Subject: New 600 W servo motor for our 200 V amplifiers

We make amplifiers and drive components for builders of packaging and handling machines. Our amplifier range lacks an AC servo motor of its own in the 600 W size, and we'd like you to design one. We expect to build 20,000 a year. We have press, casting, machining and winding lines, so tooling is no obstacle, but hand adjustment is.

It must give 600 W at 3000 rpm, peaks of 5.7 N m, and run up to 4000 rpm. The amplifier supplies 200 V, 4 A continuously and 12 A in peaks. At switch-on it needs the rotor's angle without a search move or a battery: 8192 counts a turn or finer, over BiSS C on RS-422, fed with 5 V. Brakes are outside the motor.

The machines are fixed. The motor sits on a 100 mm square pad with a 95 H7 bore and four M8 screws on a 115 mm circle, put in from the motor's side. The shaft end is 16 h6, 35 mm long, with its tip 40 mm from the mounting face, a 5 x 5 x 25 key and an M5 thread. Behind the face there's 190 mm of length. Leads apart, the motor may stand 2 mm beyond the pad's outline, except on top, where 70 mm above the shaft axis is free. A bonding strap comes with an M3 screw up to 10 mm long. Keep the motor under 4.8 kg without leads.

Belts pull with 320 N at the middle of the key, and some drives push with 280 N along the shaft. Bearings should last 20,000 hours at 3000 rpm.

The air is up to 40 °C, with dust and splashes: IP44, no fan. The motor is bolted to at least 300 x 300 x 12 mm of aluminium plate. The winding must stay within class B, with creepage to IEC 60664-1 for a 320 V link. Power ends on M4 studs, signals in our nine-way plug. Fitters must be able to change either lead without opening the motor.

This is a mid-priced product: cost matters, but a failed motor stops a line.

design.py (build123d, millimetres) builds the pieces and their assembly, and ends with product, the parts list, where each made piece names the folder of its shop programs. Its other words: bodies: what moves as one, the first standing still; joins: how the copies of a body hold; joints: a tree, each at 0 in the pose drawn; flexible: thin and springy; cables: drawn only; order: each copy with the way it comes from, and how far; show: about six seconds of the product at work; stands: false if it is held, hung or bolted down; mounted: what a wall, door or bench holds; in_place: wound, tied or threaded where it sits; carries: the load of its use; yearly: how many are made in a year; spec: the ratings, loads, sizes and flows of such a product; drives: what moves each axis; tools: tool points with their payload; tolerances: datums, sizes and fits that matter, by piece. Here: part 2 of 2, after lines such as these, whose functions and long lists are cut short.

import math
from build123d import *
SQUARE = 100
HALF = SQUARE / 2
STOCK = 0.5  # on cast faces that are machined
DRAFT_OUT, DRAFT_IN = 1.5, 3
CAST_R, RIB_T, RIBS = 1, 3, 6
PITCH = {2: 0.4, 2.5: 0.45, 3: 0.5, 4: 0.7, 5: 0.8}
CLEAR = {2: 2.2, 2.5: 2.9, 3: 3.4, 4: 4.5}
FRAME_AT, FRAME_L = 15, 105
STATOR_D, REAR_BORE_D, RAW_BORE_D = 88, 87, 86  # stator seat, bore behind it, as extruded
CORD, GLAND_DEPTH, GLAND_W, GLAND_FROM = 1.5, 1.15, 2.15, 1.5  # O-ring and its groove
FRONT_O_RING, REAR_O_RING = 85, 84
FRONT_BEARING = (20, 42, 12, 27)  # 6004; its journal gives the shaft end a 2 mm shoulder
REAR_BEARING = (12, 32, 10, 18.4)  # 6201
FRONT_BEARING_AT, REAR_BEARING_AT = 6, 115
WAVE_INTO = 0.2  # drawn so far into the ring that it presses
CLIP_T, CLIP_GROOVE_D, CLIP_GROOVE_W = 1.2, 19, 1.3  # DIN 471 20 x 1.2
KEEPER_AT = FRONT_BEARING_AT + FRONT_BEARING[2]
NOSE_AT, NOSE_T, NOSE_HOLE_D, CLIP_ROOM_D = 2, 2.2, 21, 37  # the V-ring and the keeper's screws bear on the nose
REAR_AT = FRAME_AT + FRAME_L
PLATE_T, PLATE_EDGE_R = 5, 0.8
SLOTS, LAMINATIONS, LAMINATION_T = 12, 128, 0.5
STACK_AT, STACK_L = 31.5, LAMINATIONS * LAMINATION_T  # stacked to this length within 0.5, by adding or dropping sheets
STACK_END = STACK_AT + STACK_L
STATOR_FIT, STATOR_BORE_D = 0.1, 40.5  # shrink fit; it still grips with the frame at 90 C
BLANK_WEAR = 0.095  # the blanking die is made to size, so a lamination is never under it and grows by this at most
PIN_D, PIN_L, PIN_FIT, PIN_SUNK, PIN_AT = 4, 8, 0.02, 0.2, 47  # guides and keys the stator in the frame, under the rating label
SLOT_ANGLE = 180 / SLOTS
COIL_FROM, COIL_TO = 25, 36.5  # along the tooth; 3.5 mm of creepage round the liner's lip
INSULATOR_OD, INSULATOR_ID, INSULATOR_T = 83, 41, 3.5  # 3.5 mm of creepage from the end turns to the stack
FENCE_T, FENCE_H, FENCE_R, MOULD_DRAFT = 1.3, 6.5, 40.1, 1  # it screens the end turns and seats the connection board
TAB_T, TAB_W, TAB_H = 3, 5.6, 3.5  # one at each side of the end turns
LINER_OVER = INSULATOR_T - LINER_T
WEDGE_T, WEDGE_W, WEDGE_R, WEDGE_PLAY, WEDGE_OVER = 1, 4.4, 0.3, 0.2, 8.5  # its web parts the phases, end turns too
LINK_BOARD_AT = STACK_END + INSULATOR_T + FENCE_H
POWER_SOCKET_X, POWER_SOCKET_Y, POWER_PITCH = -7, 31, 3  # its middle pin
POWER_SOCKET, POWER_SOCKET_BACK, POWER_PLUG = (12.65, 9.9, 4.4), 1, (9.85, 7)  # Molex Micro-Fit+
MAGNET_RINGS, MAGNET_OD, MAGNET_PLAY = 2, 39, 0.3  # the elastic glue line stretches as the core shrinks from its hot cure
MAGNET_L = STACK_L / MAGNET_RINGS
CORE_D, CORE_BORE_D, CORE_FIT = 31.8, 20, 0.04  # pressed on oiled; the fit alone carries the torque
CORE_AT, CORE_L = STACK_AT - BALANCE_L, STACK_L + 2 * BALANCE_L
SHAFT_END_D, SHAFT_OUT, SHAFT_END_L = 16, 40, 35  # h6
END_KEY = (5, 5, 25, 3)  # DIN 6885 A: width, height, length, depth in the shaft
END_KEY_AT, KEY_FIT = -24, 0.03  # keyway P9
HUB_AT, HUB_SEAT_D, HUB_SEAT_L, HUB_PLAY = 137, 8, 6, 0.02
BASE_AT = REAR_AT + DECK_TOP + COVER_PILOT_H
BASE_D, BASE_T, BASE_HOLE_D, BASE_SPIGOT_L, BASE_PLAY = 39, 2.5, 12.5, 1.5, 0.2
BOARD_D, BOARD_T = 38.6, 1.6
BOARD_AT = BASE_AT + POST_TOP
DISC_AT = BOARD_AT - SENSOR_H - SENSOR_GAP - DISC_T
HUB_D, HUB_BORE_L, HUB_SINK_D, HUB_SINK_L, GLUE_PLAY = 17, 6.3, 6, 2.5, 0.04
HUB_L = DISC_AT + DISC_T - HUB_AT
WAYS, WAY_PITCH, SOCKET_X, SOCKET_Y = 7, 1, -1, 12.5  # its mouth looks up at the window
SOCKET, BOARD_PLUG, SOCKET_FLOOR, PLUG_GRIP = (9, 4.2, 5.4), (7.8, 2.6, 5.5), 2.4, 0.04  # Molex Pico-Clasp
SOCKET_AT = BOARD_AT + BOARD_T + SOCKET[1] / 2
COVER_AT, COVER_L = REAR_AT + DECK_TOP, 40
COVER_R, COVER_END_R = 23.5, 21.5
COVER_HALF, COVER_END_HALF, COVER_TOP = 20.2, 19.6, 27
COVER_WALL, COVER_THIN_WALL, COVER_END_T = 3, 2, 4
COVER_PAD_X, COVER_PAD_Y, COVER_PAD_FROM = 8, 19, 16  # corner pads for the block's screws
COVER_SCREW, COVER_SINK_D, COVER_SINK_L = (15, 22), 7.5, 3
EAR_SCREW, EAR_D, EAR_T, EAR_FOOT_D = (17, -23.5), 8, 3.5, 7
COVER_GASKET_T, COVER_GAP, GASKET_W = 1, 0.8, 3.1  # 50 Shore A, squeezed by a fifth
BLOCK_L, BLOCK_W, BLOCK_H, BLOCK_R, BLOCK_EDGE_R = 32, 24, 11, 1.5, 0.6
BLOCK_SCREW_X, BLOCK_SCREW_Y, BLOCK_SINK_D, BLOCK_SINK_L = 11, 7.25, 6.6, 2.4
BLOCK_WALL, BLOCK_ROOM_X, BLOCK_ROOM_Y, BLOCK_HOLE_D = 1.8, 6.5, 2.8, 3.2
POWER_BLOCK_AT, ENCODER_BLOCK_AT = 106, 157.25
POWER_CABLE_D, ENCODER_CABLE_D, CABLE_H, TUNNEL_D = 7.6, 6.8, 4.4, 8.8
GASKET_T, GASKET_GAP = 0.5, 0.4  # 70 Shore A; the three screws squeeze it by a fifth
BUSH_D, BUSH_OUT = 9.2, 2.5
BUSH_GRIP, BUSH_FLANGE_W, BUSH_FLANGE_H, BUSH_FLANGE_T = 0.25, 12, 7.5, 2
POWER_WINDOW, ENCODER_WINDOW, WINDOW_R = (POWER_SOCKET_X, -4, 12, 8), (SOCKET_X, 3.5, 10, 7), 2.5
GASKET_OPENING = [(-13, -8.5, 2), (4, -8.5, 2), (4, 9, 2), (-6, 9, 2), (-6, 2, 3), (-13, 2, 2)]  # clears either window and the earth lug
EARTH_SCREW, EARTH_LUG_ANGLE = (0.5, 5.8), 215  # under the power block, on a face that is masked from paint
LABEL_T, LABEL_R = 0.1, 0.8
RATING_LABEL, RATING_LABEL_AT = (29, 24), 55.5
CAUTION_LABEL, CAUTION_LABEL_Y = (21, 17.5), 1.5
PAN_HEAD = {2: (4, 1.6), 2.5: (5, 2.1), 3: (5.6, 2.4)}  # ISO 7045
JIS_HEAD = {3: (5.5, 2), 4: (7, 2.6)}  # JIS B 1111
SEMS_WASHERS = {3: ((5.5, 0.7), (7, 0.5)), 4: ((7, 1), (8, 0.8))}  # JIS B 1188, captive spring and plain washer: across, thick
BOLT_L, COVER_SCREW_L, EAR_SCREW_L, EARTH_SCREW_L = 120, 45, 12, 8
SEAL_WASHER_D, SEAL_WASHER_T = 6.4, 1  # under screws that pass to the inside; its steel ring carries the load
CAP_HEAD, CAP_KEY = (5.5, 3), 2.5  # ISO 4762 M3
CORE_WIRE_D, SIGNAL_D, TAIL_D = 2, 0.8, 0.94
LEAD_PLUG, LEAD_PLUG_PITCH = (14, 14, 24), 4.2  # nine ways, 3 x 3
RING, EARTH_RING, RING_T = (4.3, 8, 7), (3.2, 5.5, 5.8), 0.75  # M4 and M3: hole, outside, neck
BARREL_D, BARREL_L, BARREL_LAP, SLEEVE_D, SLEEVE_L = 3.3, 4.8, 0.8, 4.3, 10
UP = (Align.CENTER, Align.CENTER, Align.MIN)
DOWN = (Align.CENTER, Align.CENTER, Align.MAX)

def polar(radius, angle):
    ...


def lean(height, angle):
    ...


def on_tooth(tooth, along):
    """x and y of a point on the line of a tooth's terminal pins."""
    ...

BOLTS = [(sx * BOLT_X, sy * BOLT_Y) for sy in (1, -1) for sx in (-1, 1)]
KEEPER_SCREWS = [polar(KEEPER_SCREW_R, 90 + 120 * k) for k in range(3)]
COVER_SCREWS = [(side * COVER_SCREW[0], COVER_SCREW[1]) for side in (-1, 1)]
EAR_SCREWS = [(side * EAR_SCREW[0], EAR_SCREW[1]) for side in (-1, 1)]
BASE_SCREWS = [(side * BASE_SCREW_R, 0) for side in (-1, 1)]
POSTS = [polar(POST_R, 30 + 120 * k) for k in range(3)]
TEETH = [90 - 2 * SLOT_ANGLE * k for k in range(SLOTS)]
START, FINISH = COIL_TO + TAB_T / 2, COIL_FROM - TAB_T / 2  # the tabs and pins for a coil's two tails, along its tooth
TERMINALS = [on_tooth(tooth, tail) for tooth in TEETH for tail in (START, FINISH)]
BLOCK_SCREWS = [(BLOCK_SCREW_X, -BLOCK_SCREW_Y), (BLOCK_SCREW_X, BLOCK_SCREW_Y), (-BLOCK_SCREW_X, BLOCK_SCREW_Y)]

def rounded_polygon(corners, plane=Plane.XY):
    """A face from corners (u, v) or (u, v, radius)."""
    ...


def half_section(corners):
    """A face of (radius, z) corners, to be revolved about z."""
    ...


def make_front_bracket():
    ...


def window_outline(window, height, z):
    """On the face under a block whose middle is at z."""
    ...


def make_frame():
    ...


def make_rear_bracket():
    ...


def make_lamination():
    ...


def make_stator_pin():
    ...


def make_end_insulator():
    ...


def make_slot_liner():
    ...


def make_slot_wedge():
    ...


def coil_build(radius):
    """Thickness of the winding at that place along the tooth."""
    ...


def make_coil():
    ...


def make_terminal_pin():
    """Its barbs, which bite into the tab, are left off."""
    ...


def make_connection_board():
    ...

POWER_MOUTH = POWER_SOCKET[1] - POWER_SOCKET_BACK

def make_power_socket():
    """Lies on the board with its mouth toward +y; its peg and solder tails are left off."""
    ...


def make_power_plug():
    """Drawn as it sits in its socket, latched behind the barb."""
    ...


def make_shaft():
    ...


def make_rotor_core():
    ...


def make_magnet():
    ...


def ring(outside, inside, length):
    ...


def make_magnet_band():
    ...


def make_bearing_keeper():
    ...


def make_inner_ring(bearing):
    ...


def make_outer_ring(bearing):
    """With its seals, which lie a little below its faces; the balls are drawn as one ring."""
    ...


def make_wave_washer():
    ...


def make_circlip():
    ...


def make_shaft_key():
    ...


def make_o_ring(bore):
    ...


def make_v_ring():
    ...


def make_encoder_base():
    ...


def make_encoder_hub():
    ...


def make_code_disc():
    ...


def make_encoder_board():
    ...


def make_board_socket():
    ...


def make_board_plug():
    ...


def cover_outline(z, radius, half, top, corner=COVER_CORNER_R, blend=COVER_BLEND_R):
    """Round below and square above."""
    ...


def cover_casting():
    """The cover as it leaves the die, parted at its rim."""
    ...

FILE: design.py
def make_encoder_cover():
    with BuildPart() as cover:
        add(cover_casting())
        with Locations(Location((0, COVER_TOP, ENCODER_BLOCK_AT - COVER_AT), (-90, 0, 0))):  # milled face under the block
            Box(SQUARE, SQUARE, 2, align=UP, mode=Mode.SUBTRACT)
            with Locations(BLOCK_SCREWS):
                Cylinder(3 / 2, COVER_TOP - COVER_PAD_Y, align=DOWN, mode=Mode.SUBTRACT)
        extrude(window_outline(ENCODER_WINDOW, COVER_TOP, ENCODER_BLOCK_AT - COVER_AT), amount=-2 * COVER_WALL, mode=Mode.SUBTRACT)
        with Locations([(x, y, COVER_L) for x, y in COVER_SCREWS]):
            Cylinder(COVER_SINK_D / 2, COVER_SINK_L, align=DOWN, mode=Mode.SUBTRACT)
            Cylinder(CLEAR[3] / 2, COVER_L, align=DOWN, mode=Mode.SUBTRACT)
        with Locations(EAR_SCREWS):
            Cylinder(CLEAR[3] / 2, EAR_T, align=UP, mode=Mode.SUBTRACT)
    return cover.part


def cover_gasket_outlines():
    return [cover_outline(0, COVER_R - inset, COVER_HALF - inset, COVER_TOP - inset) for inset in (0, GASKET_W)]


def make_cover_gasket():
    outside, inside = cover_gasket_outlines()
    with BuildPart() as gasket:
        extrude(outside, amount=COVER_GASKET_T)
        extrude(inside, amount=COVER_GASKET_T, mode=Mode.SUBTRACT)
    return gasket.part


def block_skin():
    with BuildPart() as skin:
        with BuildSketch():
            RectangleRounded(BLOCK_L, BLOCK_W, BLOCK_R)
        extrude(amount=BLOCK_H, taper=DRAFT_OUT)
        fillet(skin.edges().group_by(Axis.Z)[-1], BLOCK_EDGE_R)
    return skin.part


def block_screw_holes():
    shank = BLOCK_H - BLOCK_SINK_L
    with BuildPart() as holes:
        with Locations(BLOCK_SCREWS):
            Cone(BLOCK_HOLE_D / 2, BLOCK_HOLE_D / 2 + lean(shank, DRAFT_OUT), shank, align=UP)
            with Locations((0, 0, shank)):
                Cone(BLOCK_SINK_D / 2 - lean(BLOCK_SINK_L, DRAFT_IN), BLOCK_SINK_D / 2, BLOCK_SINK_L, align=UP)
    return holes.part


def tunnel_outline(x, d, floor):
    """An arch across the cable, open down to floor."""
    foot = d / 2 + lean(CABLE_H, DRAFT_OUT)
    with BuildSketch(Plane.YZ.offset(x)) as arch:
        with BuildLine():
            ThreePointArc((-d / 2, CABLE_H), (0, CABLE_H + d / 2), (d / 2, CABLE_H))
            Polyline((d / 2, CABLE_H), (foot, floor), (-foot, floor), (-d / 2, CABLE_H))
        make_face()
    return arch.sketch


def block_room():
    """The hollow under a block, less the boss of its lone screw."""
    left, height = BLOCK_WALL - BLOCK_L / 2, BLOCK_H - BLOCK_WALL
    with BuildPart() as room:
        with BuildSketch():
            with Locations((left, 0)):
                RectangleRounded(BLOCK_ROOM_X - left, BLOCK_W - 2 * BLOCK_WALL, 2, align=(Align.MIN, Align.CENTER))
        extrude(amount=height, taper=DRAFT_IN)
        fillet(room.edges().group_by(Axis.Z)[-1], CAST_R)
        with BuildSketch(Plane(origin=(0, 0, height), x_dir=(1, 0, 0), z_dir=(0, 0, -1))):
            with Locations((-BLOCK_ROOM_X, -BLOCK_ROOM_Y)):
                RectangleRounded(BLOCK_L / 2, BLOCK_W / 2, 4, align=(Align.MAX, Align.MAX))
        extrude(amount=height, taper=DRAFT_IN, mode=Mode.SUBTRACT)
    return room.part


def make_cable_block():
    with BuildPart() as block:
        add(block_skin())
        add(block_room(), mode=Mode.SUBTRACT)
        extrude(tunnel_outline(0, TUNNEL_D, 0), amount=BLOCK_L, dir=(1, 0, 0), mode=Mode.SUBTRACT)
        add(block_screw_holes(), mode=Mode.SUBTRACT)
    return block.part


BUSH_FROM = BLOCK_ROOM_X - 0.3 - BUSH_FLANGE_T
BUSH_TO = BLOCK_L / 2 + BUSH_OUT


def cable_bush(cable_d):
    body_d = TUNNEL_D + 2 * BUSH_GRIP
    with BuildPart() as bush:
        extrude(tunnel_outline(BUSH_FROM, body_d, -BUSH_GRIP), amount=BLOCK_L / 2 - STOCK - BUSH_FROM, dir=(1, 0, 0))
        with BuildSketch(Plane.YZ.offset(BUSH_FROM)):  # the flange catches behind the block's end wall
            with Locations((0, CABLE_H)):
                RectangleRounded(BUSH_FLANGE_W, BUSH_FLANGE_H, 1)
        extrude(amount=BUSH_FLANGE_T)
        with Locations(Location((BUSH_FROM, 0, CABLE_H), (0, 90, 0))):
            Cylinder(BUSH_D / 2, BUSH_TO - BUSH_FROM, align=UP)
            Cylinder(cable_d / 2, BUSH_TO - BUSH_FROM, align=UP, mode=Mode.SUBTRACT)
    return bush.part


def make_power_bush():
    return cable_bush(POWER_CABLE_D)


def make_encoder_bush():
    return cable_bush(ENCODER_CABLE_D)


def make_block_gasket():
    with BuildPart() as gasket:
        with BuildSketch():
            RectangleRounded(BLOCK_L, BLOCK_W, BLOCK_R)
            with Locations(BLOCK_SCREWS):
                Circle(BLOCK_HOLE_D / 2, mode=Mode.SUBTRACT)
        extrude(amount=GASKET_T)
        extrude(rounded_polygon(GASKET_OPENING), amount=GASKET_T, mode=Mode.SUBTRACT)
    return gasket.part


def make_sealing_washer():
    """Steel ring and squeezed lip as one."""
    return ring(SEAL_WASHER_D, 3.1, SEAL_WASHER_T)


def label(size):
    with BuildPart() as film:
        with BuildSketch():
            RectangleRounded(*size, LABEL_R)
        extrude(amount=LABEL_T)
    return film.part


def make_rating_label():
    return label(RATING_LABEL)


def make_caution_label():
    return label(CAUTION_LABEL)


def shank_profile(size, length):
    point = 0.12 * size
    return [(0, -length), (size / 2 - point, -length), (size / 2, point - length), (size / 2, 0)]


def cross_head_screw(size, length, head, washers=()):
    """Stands on the face that bears on the work; captive washers lie under its head."""
    across, high = head
    foot = sum(thickness for _, thickness in washers)
    with BuildPart() as screw:
        revolve(half_section([
            *shank_profile(size, length - foot)[:-1], (size / 2, foot), (across / 2, foot), (across / 2, foot + high, 0.6 * high), (0, foot + high),
        ]), Axis.Z)
        wing = [(side * half * across, foot + z * high) for side, half, z in ((-1, 0.08, 0.3), (1, 0.08, 0.3), (1, 0.3, 1), (-1, 0.3, 1))]
        for plane in (Plane.XZ, Plane.YZ):  # cross recess
            extrude(rounded_polygon(wing, plane), amount=0.06 * across, both=True, mode=Mode.SUBTRACT)
        for d, thickness in washers:
            foot -= thickness
            edge = thickness / 4
            revolve(half_section([(0, foot), (d / 2, foot, edge), (d / 2, foot + thickness, edge), (0, foot + thickness)]), Axis.Z)
    return screw.part


def make_pan_screw(size, length):
    return cross_head_screw(size, length, PAN_HEAD[size])


def make_sems_screw(size, length):
    return cross_head_screw(size, length, JIS_HEAD[size], SEMS_WASHERS[size])


def make_cover_screw():
    return cross_head_screw(3, COVER_SCREW_L, JIS_HEAD[3])


def make_cap_screw(size, length):
    across, high = CAP_HEAD
    with BuildPart() as screw:
        revolve(half_section([*shank_profile(size, length), (across / 2, 0), (across / 2, high, 0.3), (0, high)]), Axis.Z)
        with BuildSketch(Plane.XY.offset(high)):
            RegularPolygon(CAP_KEY / 2, 6, major_radius=False)
        extrude(amount=-high / 2, mode=Mode.SUBTRACT)
    return screw.part


def make_lead_plug():
    width, height, length = LEAD_PLUG
    with BuildPart() as plug:
        Box(width, height, length / 2, align=UP)
        with Locations((0, 0, length / 2)), GridLocations(LEAD_PLUG_PITCH, LEAD_PLUG_PITCH, 3, 3):
            Box(3.6, 3.6, length / 2, align=UP)
            Cylinder(1.2, length / 2, align=UP, mode=Mode.SUBTRACT)
        with Locations((0, height / 2, length / 4)):  # latch, which also keys it
            Box(4, 2.5, 2, align=(Align.CENTER, Align.MIN, Align.MIN))
            with Locations((0, 1.5, -length / 8)):
                Box(4, 1, 0.7 * length, align=(Align.CENTER, Align.MIN, Align.MIN))
    return plug.part


def make_ring_terminal(sizes):
    hole, outside, neck = sizes
    with BuildPart() as terminal:
        with BuildSketch():
            Circle(outside / 2)
            Rectangle(neck - 0.2, 0.85 * BARREL_D, align=(Align.MIN, Align.CENTER))
            Circle(hole / 2, mode=Mode.SUBTRACT)
        extrude(amount=RING_T)
        with BuildSketch(Plane.YZ.offset(neck - BARREL_LAP)):
            with Locations((0, BARREL_D / 2)):
                Circle(BARREL_D / 2)
                Circle(BARREL_D / 2 - RING_T, mode=Mode.SUBTRACT)
        extrude(amount=BARREL_L)
    return terminal.part


def make_terminal_sleeve():
    with BuildPart() as sleeve:
        with BuildSketch(Plane.YZ.offset(RING[2])):
            with Locations((0, BARREL_D / 2)):
                Circle(SLEEVE_D / 2)
                Circle(BARREL_D / 2 + 0.03, mode=Mode.SUBTRACT)
        extrude(amount=SLEEVE_L)
    return sleeve.part


def spot(z, x=0, y=0):
    """A point of the motor, in the product: it lies on a flat, with its shaft toward +y."""
    return [x, -z, HALF + y]


def at(z, x=0, y=0, turn=0, flip=False):
    """Places a piece with its z toward the encoder, or flipped toward the shaft end."""
    return Location(spot(z, x, y), (90, 0, turn)) * Rot(0, 180 * flip, 0)


def on_top(z, y, x=0):
    return Location(spot(z, x, y))


BLOCK_SEATS = [(POWER_BLOCK_AT, HALF), (ENCODER_BLOCK_AT, COVER_TOP)]
SQUEEZE = (GASKET_T - GASKET_GAP) / 2
SEAL_WASHER_SPOTS = [(NOSE_AT - SEAL_WASHER_T, *xy) for xy in KEEPER_SCREWS] + [(COVER_AT + COVER_L - COVER_SINK_L, *xy) for xy in COVER_SCREWS]
POWER_SOCKET_AT, EARTH_SCREW_AT = LINK_BOARD_AT + BOARD_T, POWER_BLOCK_AT - EARTH_SCREW[1]
LEAD_PLUG_SPOT = (-20, 66, LEAD_PLUG[1] / 2)
TERMINAL_SPOTS = [(-130, 142 + 11 * k, (SLEEVE_D - BARREL_D) / 2) for k in range(4)]

if __name__ == "__main__":
    lamination, insulator, liner, wedge, coil, magnet = make_lamination(), make_end_insulator(), make_slot_liner(), make_slot_wedge(), make_coil(), make_magnet()
    block, block_gasket, terminal, sleeve = make_cable_block(), make_block_gasket(), make_ring_terminal(RING), make_terminal_sleeve()
    bolt, long_screw, ear_screw, block_screw = make_sems_screw(4, BOLT_L), make_cover_screw(), make_sems_screw(3, EAR_SCREW_L), make_pan_screw(3, 14)
    terminal_pin, sealing_washer = make_terminal_pin(), make_sealing_washer()
    base_screw, board_screw, keeper_screw = make_pan_screw(2.5, 8), make_pan_screw(2, 6), make_cap_screw(3, 20)
    assembly = Compound(children=[
        at(FRAME_AT) * make_frame(),  # Frame-1
        at(0) * make_front_bracket(),  # Front bracket-1
        at(REAR_AT) * make_rear_bracket(),  # Rear bracket-1
        at(FRAME_AT + GLAND_FROM + GLAND_W / 2) * make_o_ring(FRONT_O_RING),  # Front O-ring-1
        at(REAR_AT - GLAND_FROM - GLAND_W / 2) * make_o_ring(REAR_O_RING),  # Rear O-ring-1
        *[at(REAR_AT + PLATE_T, x, y) * bolt for x, y in BOLTS],  # Through bolt
        *[at(STACK_AT + k * LAMINATION_T) * lamination for k in range(LAMINATIONS)],  # Lamination
        on_top(PIN_AT, HALF - PIN_SUNK - PIN_L) * make_stator_pin(),  # Stator pin-1
        at(STACK_AT, flip=True) * insulator,  # End insulator-1
        at(STACK_END) * insulator,  # End insulator-2
        *[at(STACK_AT - LINER_OVER, turn=a + SLOT_ANGLE) * liner for a in TEETH],  # Slot liner
        *[at(STACK_AT - WEDGE_OVER, turn=a + SLOT_ANGLE) * wedge for a in TEETH],  # Slot wedge
        *[at(STACK_AT + STACK_L / 2, turn=a) * coil for a in TEETH],  # Coil
        *[at(STACK_END + INSULATOR_T, x, y) * terminal_pin for x, y in TERMINALS],  # Terminal pin
        at(LINK_BOARD_AT) * make_connection_board(),  # Connection board-1
        at(POWER_SOCKET_AT, POWER_SOCKET_X, POWER_SOCKET_Y) * make_power_socket(),  # Power socket-1
        at(POWER_SOCKET_AT, POWER_SOCKET_X, POWER_SOCKET_Y) * make_power_plug(),  # Power plug-1
        on_top(EARTH_SCREW_AT, HALF, EARTH_SCREW[0]) * Rot(0, 0, EARTH_LUG_ANGLE) * make_ring_terminal(EARTH_RING),  # Earth lug-1
        on_top(EARTH_SCREW_AT, HALF + RING_T, EARTH_SCREW[0]) * make_sems_screw(3, EARTH_SCREW_L),  # Earth screw-1
        at(0) * make_shaft(),  # Shaft-1
        on_top(END_KEY_AT, SHAFT_END_D / 2 - END_KEY[3]) * Rot(0, 0, 90) * make_shaft_key(),  # Shaft key-1
        at(CORE_AT) * make_rotor_core(),  # Rotor core-1
        *[at(STACK_AT + k * MAGNET_L) * magnet for k in range(MAGNET_RINGS)],  # Magnet
        at(STACK_AT) * make_magnet_band(),  # Magnet band-1
        at(FRONT_BEARING_AT) * make_inner_ring(FRONT_BEARING),  # Front bearing inner ring-1
        at(FRONT_BEARING_AT) * make_outer_ring(FRONT_BEARING),  # Front bearing outer ring-1
        at(REAR_BEARING_AT) * make_inner_ring(REAR_BEARING),  # Rear bearing inner ring-1
        at(REAR_BEARING_AT) * make_outer_ring(REAR_BEARING),  # Rear bearing outer ring-1
        at(FRONT_BEARING_AT - CLIP_T) * make_circlip(),  # Circlip-1
        at(REAR_BEARING_AT + REAR_BEARING[2] - WAVE_INTO) * make_wave_washer(),  # Wave washer-1
        at(KEEPER_AT) * make_bearing_keeper(),  # Bearing keeper-1
        *[at(NOSE_AT - SEAL_WASHER_T, x, y, flip=True) * keeper_screw for x, y in KEEPER_SCREWS],  # Keeper screw
        at(NOSE_AT) * make_v_ring(),  # V-ring-1
        at(BASE_AT) * make_encoder_base(),  # Encoder base-1
        *[at(BASE_AT + BASE_T, x, y) * base_screw for x, y in BASE_SCREWS],  # Base screw
        at(HUB_AT) * make_encoder_hub(),  # Encoder hub-1
        at(DISC_AT) * make_code_disc(),  # Code disc-1
        at(HUB_AT + HUB_L - HUB_SINK_L) * make_cap_screw(3, 8),  # Hub screw-1
        at(BOARD_AT) * make_encoder_board(),  # Encoder board-1
        *[at(BOARD_AT + BOARD_T, x, y) * board_screw for x, y in POSTS],  # Board screw
        on_top(SOCKET_AT, SOCKET_Y, SOCKET_X) * make_board_socket(),  # Board socket-1
        on_top(SOCKET_AT, SOCKET_Y + SOCKET_FLOOR, SOCKET_X) * make_board_plug(),  # Board plug-1
        at(COVER_AT - (COVER_GASKET_T - COVER_GAP) / 2) * make_cover_gasket(),  # Cover gasket-1
        at(COVER_AT) * make_encoder_cover(),  # Encoder cover-1
        *[at(*place) * sealing_washer for place in SEAL_WASHER_SPOTS],  # Sealing washer
        *[at(COVER_AT + COVER_L - COVER_SINK_L + SEAL_WASHER_T, x, y) * long_screw for x, y in COVER_SCREWS],  # Cover screw
        *[at(COVER_AT + EAR_T, x, y) * ear_screw for x, y in EAR_SCREWS],  # Ear screw
        *[on_top(z, y - SQUEEZE) * block_gasket for z, y in BLOCK_SEATS],  # Block gasket
        on_top(POWER_BLOCK_AT, HALF + GASKET_GAP) * make_power_bush(),  # Power bush-1
        on_top(ENCODER_BLOCK_AT, COVER_TOP + GASKET_GAP) * make_encoder_bush(),  # Encoder bush-1
        *[on_top(z, y + GASKET_GAP) * block for z, y in BLOCK_SEATS],  # Cable block
        *[on_top(z - v, y + GASKET_GAP + BLOCK_H - BLOCK_SINK_L, u) * block_screw for z, y in BLOCK_SEATS for u, v in BLOCK_SCREWS],  # Block screw
        on_top(RATING_LABEL_AT, HALF) * make_rating_label(),  # Rating label-1
        at(COVER_AT + COVER_L, 0, CAUTION_LABEL_Y) * make_caution_label(),  # Caution label-1
        Location(LEAD_PLUG_SPOT) * Rot(0, 0, -90) * Rot(90, 0, 0) * make_lead_plug(),  # Lead plug-1
        *[Location(place) * terminal for place in TERMINAL_SPOTS],  # Ring terminal
        *[Location(place) * sleeve for place in TERMINAL_SPOTS],  # Terminal sleeve
    ])


def copies(name, count):
    return [f"{name}-{k + 1}" for k in range(count)]


def put(names, way, travel):
    return {"put": [names] if isinstance(names, str) else names, "from": way, "travel": travel}


def jis_screw(name, size, length, grams, washers=()):
    tip = sum(thickness for _, thickness in washers) - length
    thread = {"male": True, "d": size, "pitch": PITCH[size], "from": [0, 0, 0], "to": [0, 0, tip]}
    return {"bought": name, "material": "steel", "finish": "blackened steel", "grams": grams, "threads": [thread]}


def wire(d, finish, *points):
    return {"d": d, "finish": finish, "through": [["stator", list(place), list(way)] for place, way in points]}


FRONT, REAR, ABOVE, LEFT, RIGHT = [0, 1, 0], [0, -1, 0], [0, 0, 1], [-1, 0, 0], [1, 0, 0]
CORE_COLOURS = ["red plastic", "white plastic", "black plastic", "green and yellow plastic"]
# Ways 1 to 7 of both plugs of the encoder lead: 5 V, ground, clock + and -, data + and -, screen. Way 1 lies nearest the bush.
SIGNAL_COLOURS = ["red", "black", "blue", "white", "violet", "orange", "grey"]
CORE_LAY = [(0, 1.5), (-1.5, 0), (0, -1.5), (1.5, 0)]  # of the cores in the power lead: toward the flange and up
EARTH_LOOP = [((-10.5, -3.5, 3), (-0.4, -1, 0.2)), ((-7, -8, 4), RIGHT), ((0, -2.5, CABLE_H), (0.6, 1, 0))]  # slack under the block


def coil_tail(tooth, tail):
    """The wire's end, from the end turns to its pin."""
    along = min(max(tail, COIL_FROM + TAB_T), COIL_TO - TAIL_D)
    here = spot(STACK_END + INSULATOR_T + coil_build(along) + TAIL_D / 2, *on_tooth(tooth, along))
    there = spot(STACK_END + INSULATOR_T + (TAB_H + FENCE_H) / 2, *on_tooth(tooth, tail))
    way = (Vector(there) - Vector(here)).normalized()
    return wire(TAIL_D, "copper", (here, way), (there, way))


def course(seat, path):
    """The middle of a lead: through its bush, then along the path."""
    z, y = seat[0], seat[1] + GASKET_GAP + CABLE_H
    points = [spot(z, BUSH_TO, y), *path]
    ways = [(Vector(after) - Vector(here)).normalized() + (Vector(here) - Vector(before)).normalized() for before, here, after in zip(points, points[1:], points[2:])]
    return [(spot(z, BUSH_FROM + 0.5, y), RIGHT), (points[0], RIGHT), *zip(path, [*map(tuple, ways), LEFT])]


def power_core(k):
    """U, V or W from its way in the plug, or earth from its lug, through the jacket to its ring terminal."""
    if k < 3:
        first = [(spot(POWER_SOCKET_AT + POWER_SOCKET[2] / 2, POWER_SOCKET_X + POWER_PITCH * (k - 1), POWER_SOCKET_Y + POWER_MOUTH + POWER_PLUG[1] / 2), ABOVE)]
        first += [(spot(POWER_SOCKET_AT + POWER_SOCKET[2] / 2, POWER_SOCKET_X + POWER_PITCH * (k - 1), HALF - k), ABOVE)]
    else:
        x, y = polar(EARTH_RING[2] + BARREL_L - BARREL_LAP, EARTH_LUG_ANGLE)
        first = [(spot(EARTH_SCREW_AT - y, EARTH_SCREW[0] + x, HALF + BARREL_D / 2), (x, y, 0))]
        first += [(spot(POWER_BLOCK_AT - v, u, HALF + h), way) for (u, v, h), way in EARTH_LOOP]
    inside = [(Vector(place) + Vector(0, *CORE_LAY[k]), way) for place, way in course(BLOCK_SEATS[0], POWER_PATH)]
    barrel = Vector(TERMINAL_SPOTS[k]) + Vector(RING[2] + BARREL_L - BARREL_LAP, 0, BARREL_D / 2)
    return wire(CORE_WIRE_D, CORE_COLOURS[k], *first, *inside, (barrel, LEFT))


def signal_core(k):
    """A core of the encoder lead, counted from the left, from its way in the plug up to the bush."""
    x, lay = SOCKET_X + WAY_PITCH * (k - WAYS // 2), polar(1.5 * SIGNAL_D, 360 * k / WAYS)
    return wire(
        SIGNAL_D, SIGNAL_COLOURS[WAYS - 1 - k] + " plastic",
        (spot(SOCKET_AT, x, SOCKET_Y + SOCKET_FLOOR + BOARD_PLUG[2] - 0.5), ABOVE),
        (spot(SOCKET_AT, x, COVER_TOP - 1), ABOVE),
        (spot(ENCODER_BLOCK_AT + lay[0], BUSH_FROM + 0.5, COVER_TOP + GASKET_GAP + CABLE_H + lay[1]), RIGHT),
    )


POWER_PATH = [(38, -105, 102), (54, -99, 94), (65, -85, 82), (68, -62, 72), (65, -35, 67), (59, -5, 62), (51, 45, 53), (47, 80, 40), (38, 108, 19), (28, 140, 8), (5, 165, 4.5), (-25, 170, 4), (-50, 162, 4), (-80, 158, POWER_CABLE_D / 2)]
ENCODER_PATH = [(42, -156, 91), (60, -150, 98), (71, -133, 92), (76, -108, 77), (76, -65, 48), (71, -38, 28), (62, -12, 12), (48, 14, 4), (28, 46, 4), (5, 63, 6), LEAD_PLUG_SPOT]

STACK = copies("Lamination", LAMINATIONS)
LINERS, WEDGES, COILS, MAGNETS = copies("Slot liner", SLOTS), copies("Slot wedge", SLOTS), copies("Coil", SLOTS), copies("Magnet", MAGNET_RINGS)
SEAL_WASHERS, TERMINAL_PINS = copies("Sealing washer", len(SEAL_WASHER_SPOTS)), copies("Terminal pin", len(TERMINALS))
PAINT = "#4a5254 gloss paint"

product = {
    "name": "AC servo motor, 600 W, 100 mm flange",
    "yearly": 20000,
    "pieces": {
        "Frame": {"folder": "frame", "material": "aluminium 6063-T6", "finish": PAINT},
        "Front bracket": {"folder": "front_bracket", "material": "aluminium A380", "finish": PAINT},
        "Rear bracket": {"folder": "rear_bracket", "material": "aluminium A380", "finish": PAINT},
        "Encoder cover": {"folder": "encoder_cover", "material": "aluminium A380", "finish": PAINT},
        "Cable block": {"folder": "cable_block", "material": "aluminium A380", "finish": PAINT},
        "Lamination": {"folder": "lamination", "material": "electrical steel M400-50A", "finish": "steel"},
        "End insulator": {"folder": "end_insulator", "material": "PBT-GF30 V0", "finish": "ivory plastic"},
        "Slot liner": {"folder": "slot_liner", "material": "PET", "finish": "white plastic"},
        "Slot wedge": {"folder": "slot_wedge", "material": "PET", "finish": "white plastic"},
        "Shaft": {"folder": "shaft", "material": "steel C45", "finish": "bright steel"},
        "Rotor core": {"folder": "rotor_core", "material": "free-cutting steel 11SMnPb30", "finish": "bright steel"},
        "Bearing keeper": {"folder": "bearing_keeper", "material": "structural steel S355", "finish": "zinc steel"},
        "Encoder base": {"folder": "encoder_base", "material": "aluminium A380", "finish": "aluminium"},
        "Encoder hub": {"folder": "encoder_hub", "material": "aluminium 6061-T6", "finish": "aluminium"},
        "Encoder board": {"folder": "encoder_board", "material": "FR4", "finish": "green plastic"},
        "Connection board": {"folder": "connection_board", "material": "FR4", "finish": "green plastic"},
        "Cover gasket": {"folder": "cover_gasket", "material": "rubber NBR", "finish": "black rubber"},
        "Block gasket": {"folder": "block_gasket", "material": "rubber NBR", "finish": "black rubber"},
        "Power bush": {"folder": "power_bush", "material": "rubber NBR", "finish": "black rubber"},
        "Encoder bush": {"folder": "encoder_bush", "material": "rubber NBR", "finish": "black rubber"},
        "Rating label": {"folder": "rating_label", "material": "PET", "finish": "#dcdedc plastic"},
        "Caution label": {"folder": "caution_label", "material": "PET", "finish": "#dcdedc plastic"},
        "Coil": {"bought": "enamelled copper winding wire 0.85 mm, grade 2, class F, 33 turns", "material": "copper", "finish": "copper", "grams": 28},
        "Terminal pin": {"bought": "barbed terminal pin 1.1 x 9, tinned brass, 15 A", "material": "brass", "finish": "tin", "grams": 0.07},
        "Power socket": {"bought": "right-angle board socket Molex Micro-Fit+, 3 ways, 600 V 13 A, 105 C", "material": "PA6", "finish": "black plastic", "grams": 0.9},
        "Power plug": {"bought": "crimp plug Molex Micro-Fit+, 3 ways, keyed and latched, 600 V 13 A, 105 C", "material": "PA6", "finish": "black plastic", "grams": 0.8},
        "Earth lug": {"bought": "bare crimp ring terminal M3, 0.5-1.5 mm2", "material": "copper, tinned", "finish": "tin", "grams": 0.4},
        "Magnet": {"bought": "radial ring magnet NdFeB N38SH, 39 x 32.1 x 32, nickel plated, unmagnetised", "material": "neodymium", "finish": "nickel", "grams": 92},
        "Magnet band": {"bought": "glass banding tape with epoxy, 0.25 mm", "material": "glass fibre", "finish": "#c9b879 plastic", "grams": 3.5},
        "Front bearing inner ring": {"bought": "BEARING 6004"},
        "Front bearing outer ring": {"bought": "BEARING 6004"},
        "Rear bearing inner ring": {"bought": "BEARING 6201"},
        "Rear bearing outer ring": {"bought": "BEARING 6201"},
        "Circlip": {"bought": "shaft circlip DIN 471 20 x 1.2, groove 19 x 1.3", "material": "spring steel", "finish": "blackened spring steel", "grams": 1.31},
        "Wave washer": {"bought": "wave spring washer for bearing 6201, 31.6 x 26.4 x 0.4, free height 2.5, 50 N at 1.6", "material": "spring steel", "finish": "bright steel", "grams": 0.74, "flexible": True},
        "Shaft key": {"bought": "parallel key DIN6885 A 5 x 5 x 25, steel C45", "material": "steel C45", "finish": "bright steel", "grams": 4.7},
        "Front O-ring": {"bought": "ORING 85x1.5", "material": "rubber NBR"},
        "Rear O-ring": {"bought": "ORING 84x1.5", "material": "rubber NBR"},
        "V-ring": {"bought": "V-ring shaft seal V-20A, NBR", "material": "rubber NBR", "finish": "black rubber", "grams": 1.6},
        "Sealing washer": {"bought": "bonded sealing washer for M3, 3.1 x 6.4 x 1, steel ring with a nitrile lip", "material": "steel", "finish": "zinc steel", "grams": 0.15},
        "Stator pin": {"bought": "ISO2338 4x8"},
        "Code disc": {"bought": "reflective glass code disc for iC-PZ2656, 26 x 11.6 x 1, absolute track and 256 lines", "material": "glass", "finish": "chrome", "grams": 1.1},
        "Board socket": {"bought": "right-angle board socket Molex Pico-Clasp 202396-0707, 7 ways, 50 V 1 A, 105 C", "material": "PA6", "finish": "ivory plastic", "grams": 0.25},
        "Board plug": {"bought": "crimp plug Molex Pico-Clasp 501330-0700, 7 ways, 50 V 1 A, 105 C", "material": "PA6", "finish": "white plastic", "grams": 0.15},
        "Lead plug": {"bought": "crimp plug AMP 172169-9, 9 ways", "material": "PA6", "finish": "white plastic", "grams": 4},
        "Ring terminal": {"bought": "crimp ring terminal M4, red, 0.5-1.5 mm2", "material": "copper, tinned", "finish": "tin", "grams": 0.56},

        "Terminal sleeve": {"bought": "crimp ring terminal M4, red, 0.5-1.5 mm2", "material": "pvc", "finish": "red plastic", "grams": 0.08},
        "Through bolt": jis_screw("cross pan head sems screw JIS B 1188 M4x120, captive washers", 4, BOLT_L, 13, SEMS_WASHERS[4]),
        "Cover screw": jis_screw("cross pan head screw JIS B 1111 M3x45", 3, COVER_SCREW_L, 2.5),
        "Ear screw": jis_screw("cross pan head sems screw JIS B 1188 M3x12, captive washers", 3, EAR_SCREW_L, 1.1, SEMS_WASHERS[3]),
        "Earth screw": jis_screw("cross pan head sems screw JIS B 1188 M3x8, captive washers", 3, EARTH_SCREW_L, 0.9, SEMS_WASHERS[3]) | {"finish": "zinc steel"},
        "Block screw": {"bought": "ISO7045 M3x14", "finish": "blackened steel"},
        "Keeper screw": {"bought": "ISO4762 M3x20", "finish": "blackened steel"},
        "Base screw": {"bought": "ISO7045 M2.5x8"},
        "Hub screw": {"bought": "ISO4762 M3x8"},
        "Board screw": {"bought": "ISO7045 M2x6"},
    },
    "bodies": {
        "stator": ["Frame-1"],
        "rotor": [
            "Shaft-1", "Shaft key-1", "Rotor core-1", *MAGNETS, "Magnet band-1", "Front bearing inner ring-1",
            "Rear bearing inner ring-1", "Circlip-1", "V-ring-1", "Encoder hub-1", "Code disc-1", "Hub screw-1",
        ],
    },
    "joins": [
        # Screws without a spring washer go in with thread-locking sealant; only their threads hold them here
        *[[one, other, "glue"] for one, other in zip(STACK, STACK[1:])],  # bonding varnish
        *[[one, "Frame-1", "press"] for one in STACK],  # the frame is shrunk on at 180 C, not pressed
        ["Stator pin-1", "Frame-1", "press"],
        ["End insulator-1", STACK[0], "glue"],
        ["End insulator-2", STACK[-1], "glue"],
        *[[one, "End insulator-2", "glue"] for one in LINERS + COILS],  # the varnish bonds them to the stack and both insulators
        *[[one, other, "glue"] for one, other in zip(WEDGES, LINERS)],
        *[[one, "End insulator-2", "press"] for one in TERMINAL_PINS],
        *[[one, "Connection board-1", "solder"] for one in TERMINAL_PINS],
        ["Power socket-1", "Connection board-1", "solder"],
        ["Power plug-1", "Power socket-1", "snap"],
        ["Rotor core-1", "Shaft-1", "press"],
        ["Shaft key-1", "Shaft-1", "press"],
        *[[one, "Rotor core-1", "glue"] for one in MAGNETS],  # addition-curing silicone adhesive; centred in a fixture, cured with the band at 130 C
        *[["Magnet band-1", one, "glue"] for one in MAGNETS],
        ["Front bearing inner ring-1", "Shaft-1", "press"],
        ["Rear bearing inner ring-1", "Shaft-1", "press"],
        ["Circlip-1", "Shaft-1", "snap"],
        ["V-ring-1", "Shaft-1", "press"],  # stretched on
        ["Code disc-1", "Encoder hub-1", "glue"],
        ["Board socket-1", "Encoder board-1", "solder"],
        ["Board plug-1", "Board socket-1", "press"],  # friction lock, pulled by hand
        ["Rating label-1", "Frame-1", "glue"],
        ["Caution label-1", "Encoder cover-1", "glue"],
    ],
    "joints": [{"name": "shaft", "type": "hinge", "on": "stator", "moves": "rotor", "at": spot(0), "axis": FRONT}],
    # 0.53 N m an ampere at the shaft, warm: 1.91 N m at 3.6 A up to 3000 rpm, 5.7 N m at 10.8 A; 146 V between lines, cold, at 4000 rpm.
    "drives": [{"joint": "shaft", "by": ["Coil-1", "Magnet-1"], "rated": 1.91, "peak": 5.7, "speed": 24000, "brake": False}],
    "tools": [{"on": "Shaft-1", "at": spot(END_KEY_AT), "payload_kg": 32}],
    # Power: three phases of 200 V class from the amplifier in the machine's cabinet, 3.6 A rated and 10.8 A peak, through ring
    #   terminals and 1.25 mm2 cores (red U, white V, black W) to the power plug. The connection board links the coils and the star
    #   point; both tails of each coil are wrapped on its pins and soldered.
    # Earth: the lead's green and yellow core ends on its own screw in the frame, with slack; bare joint faces and the through bolts
    #   bond both brackets.
    # Encoder: 5 V, 0.1 A from the amplifier, through the nine-way plug and a screened lead to the board's socket. Clock and data
    #   run as two RS-422 pairs (BiSS C); the word is absolute within a turn, 8192 counts or finer, and gives the poles at standstill.
    # The breaker, the overload protection and the stop button's contactor are in the cabinet. There is no brake, fan or thermistor.
    # The encoder lead's cores are drawn only where they leave its jacket
    "cables": [
        wire(POWER_CABLE_D, "black rubber", *course(BLOCK_SEATS[0], POWER_PATH)),
        wire(ENCODER_CABLE_D, "black rubber", *course(BLOCK_SEATS[1], ENCODER_PATH)),
        *[power_core(k) for k in range(len(CORE_COLOURS))],
        *[coil_tail(tooth, tail) for tooth in TEETH for tail in (START, FINISH)],
        *[signal_core(k) for k in range(WAYS)],
    ],
    "order": [
        {"group": "connections", "steps": [{"put": ["Connection board-1"]}, put("Power socket-1", REAR, 5)]},
        {"group": "stator", "steps": [
            {"put": [STACK[0]]},
            *[put(one, REAR, 5) for one in STACK[1:]],
            put("End insulator-1", FRONT, 10),
            put("End insulator-2", REAR, 10),
            put(LINERS, REAR, 85),
            put(TERMINAL_PINS, REAR, 10),
            {"put": COILS, "in_place": "wound"},  # by a needle, from pin to pin
            put(WEDGES, REAR, 90),
            put("@connections", REAR, 10),
        ]},
        {"group": "rotor", "steps": [
            {"put": ["Shaft-1"]},
            put("Rotor core-1", REAR, 120),
            put(MAGNETS[0], REAR, 115),
            put(MAGNETS[1], REAR, 85),
            {"put": ["Magnet band-1"], "in_place": "wound"},  # then the rotor is balanced on its two lands, cleaned and magnetised
            put(["Rear bearing inner ring-1", "Rear bearing outer ring-1"], REAR, 35),
        ]},
        {"group": "front end", "steps": [
            {"put": ["@rotor"]},
            put("Bearing keeper-1", FRONT, 65),
            put(["Front bearing inner ring-1", "Front bearing outer ring-1"], FRONT, 65),
            put("Circlip-1", FRONT, 50),
            put("Front bracket-1", FRONT, 65),
            put(SEAL_WASHERS[:3], FRONT, 15),
            put(copies("Keeper screw", 3), FRONT, 30),
            put("Front O-ring-1", REAR, 130),
        ]},
        {"group": "rear end", "steps": [{"put": ["Rear bracket-1"]}, put("Rear O-ring-1", FRONT, 10), put("Wave washer-1", FRONT, 15)]},
        {"group": "disc", "steps": [{"put": ["Encoder hub-1"]}, put("Code disc-1", REAR, 5)]},
        {"group": "board", "steps": [{"put": ["Encoder board-1"]}, put("Board socket-1", REAR, 5)]},
        {"put": ["Frame-1"]},
        put("Stator pin-1", ABOVE, 12),
        put("@stator", FRONT, 105),  # into the hot frame, with its notch on the pin
        put("@front end", FRONT, 135),
        put("@rear end", REAR, 35),
        put(copies("Through bolt", 4), REAR, 130),
        put("Encoder base-1", REAR, 20),
        put(copies("Base screw", 2), REAR, 25),
        put("@disc", REAR, 15),
        put("Hub screw-1", REAR, 15),
        put("@board", REAR, 10),
        put(copies("Board screw", 3), REAR, 15),
        put("Cover gasket-1", REAR, 35),
        put("Encoder cover-1", REAR, 35),
        put(SEAL_WASHERS[3:], REAR, 10),
        put(copies("Cover screw", 2), REAR, 50),
        put(copies("Ear screw", 2), REAR, 50),
        put(copies("Block gasket", 2), ABOVE, 10),
        # Each lead comes crimped and tested, with its bush on it
        put(["Power plug-1", "Board plug-1"], ABOVE, 25),
        put("Earth lug-1", ABOVE, 10),
        put("Earth screw-1", ABOVE, 15),
        put(["Power bush-1", "Encoder bush-1"], ABOVE, 10),
        put(copies("Cable block", 2), ABOVE, 15),
        put(copies("Block screw", 6), ABOVE, 20),
        put("V-ring-1", FRONT, 45),
        put("Shaft key-1", ABOVE, 10),
        put("Rating label-1", ABOVE, 15),
        put("Caution label-1", REAR, 10),
        # The far ends of the leads
        put("Lead plug-1", ABOVE, 20),
        *[put([f"Ring terminal-{k}", f"Terminal sleeve-{k}"], ABOVE, 20) for k in (1, 2, 3, 4)],
    ],
    "show": [
        {"move": {"shaft": 1080}, "seconds": 2.5},
        {"move": {"shaft": 990}, "seconds": 0.6},
        {"move": {"shaft": 900}, "seconds": 0.6},
        {"move": {"shaft": 0}, "seconds": 2.3},
    ],
    "tolerances": {
        "Frame": {"features": [{"at": [STATOR_D / 2, 0, STACK_AT + STACK_L / 2 - FRAME_AT], "size": "H6"}]},
        "Lamination": {"features": [{"at": [(STATOR_D + STATOR_FIT) / 2, 0, LAMINATION_T / 2], "size": [0, BLANK_WEAR]}]},
        "Shaft": {"features": [{"at": [(CORE_BORE_D + CORE_FIT) / 2, 0, CORE_AT + CORE_L / 2], "size": "h5"}]},
        "Rotor core": {"features": [{"at": [CORE_BORE_D / 2, 0, CORE_L / 2], "size": "H7"}]},
    },
    "stands": False,
    "mounted": ["Front bracket-1"],
    "carries": [{"on": ["Shaft-1"], "newtons": 320}],
    "spec": {
        "grams": 4800,
        "volts": 200,
        "watts": 600,
        "ip": 44,
        "mates": [["Front bracket-1", "PCD 115"]],
        "loads": [{"joint": "shaft", "newton_metres": 5.7}, {"on": "Shaft-1", "newtons": 280, "way": REAR, "at": spot(-SHAFT_OUT)}],
    },
}
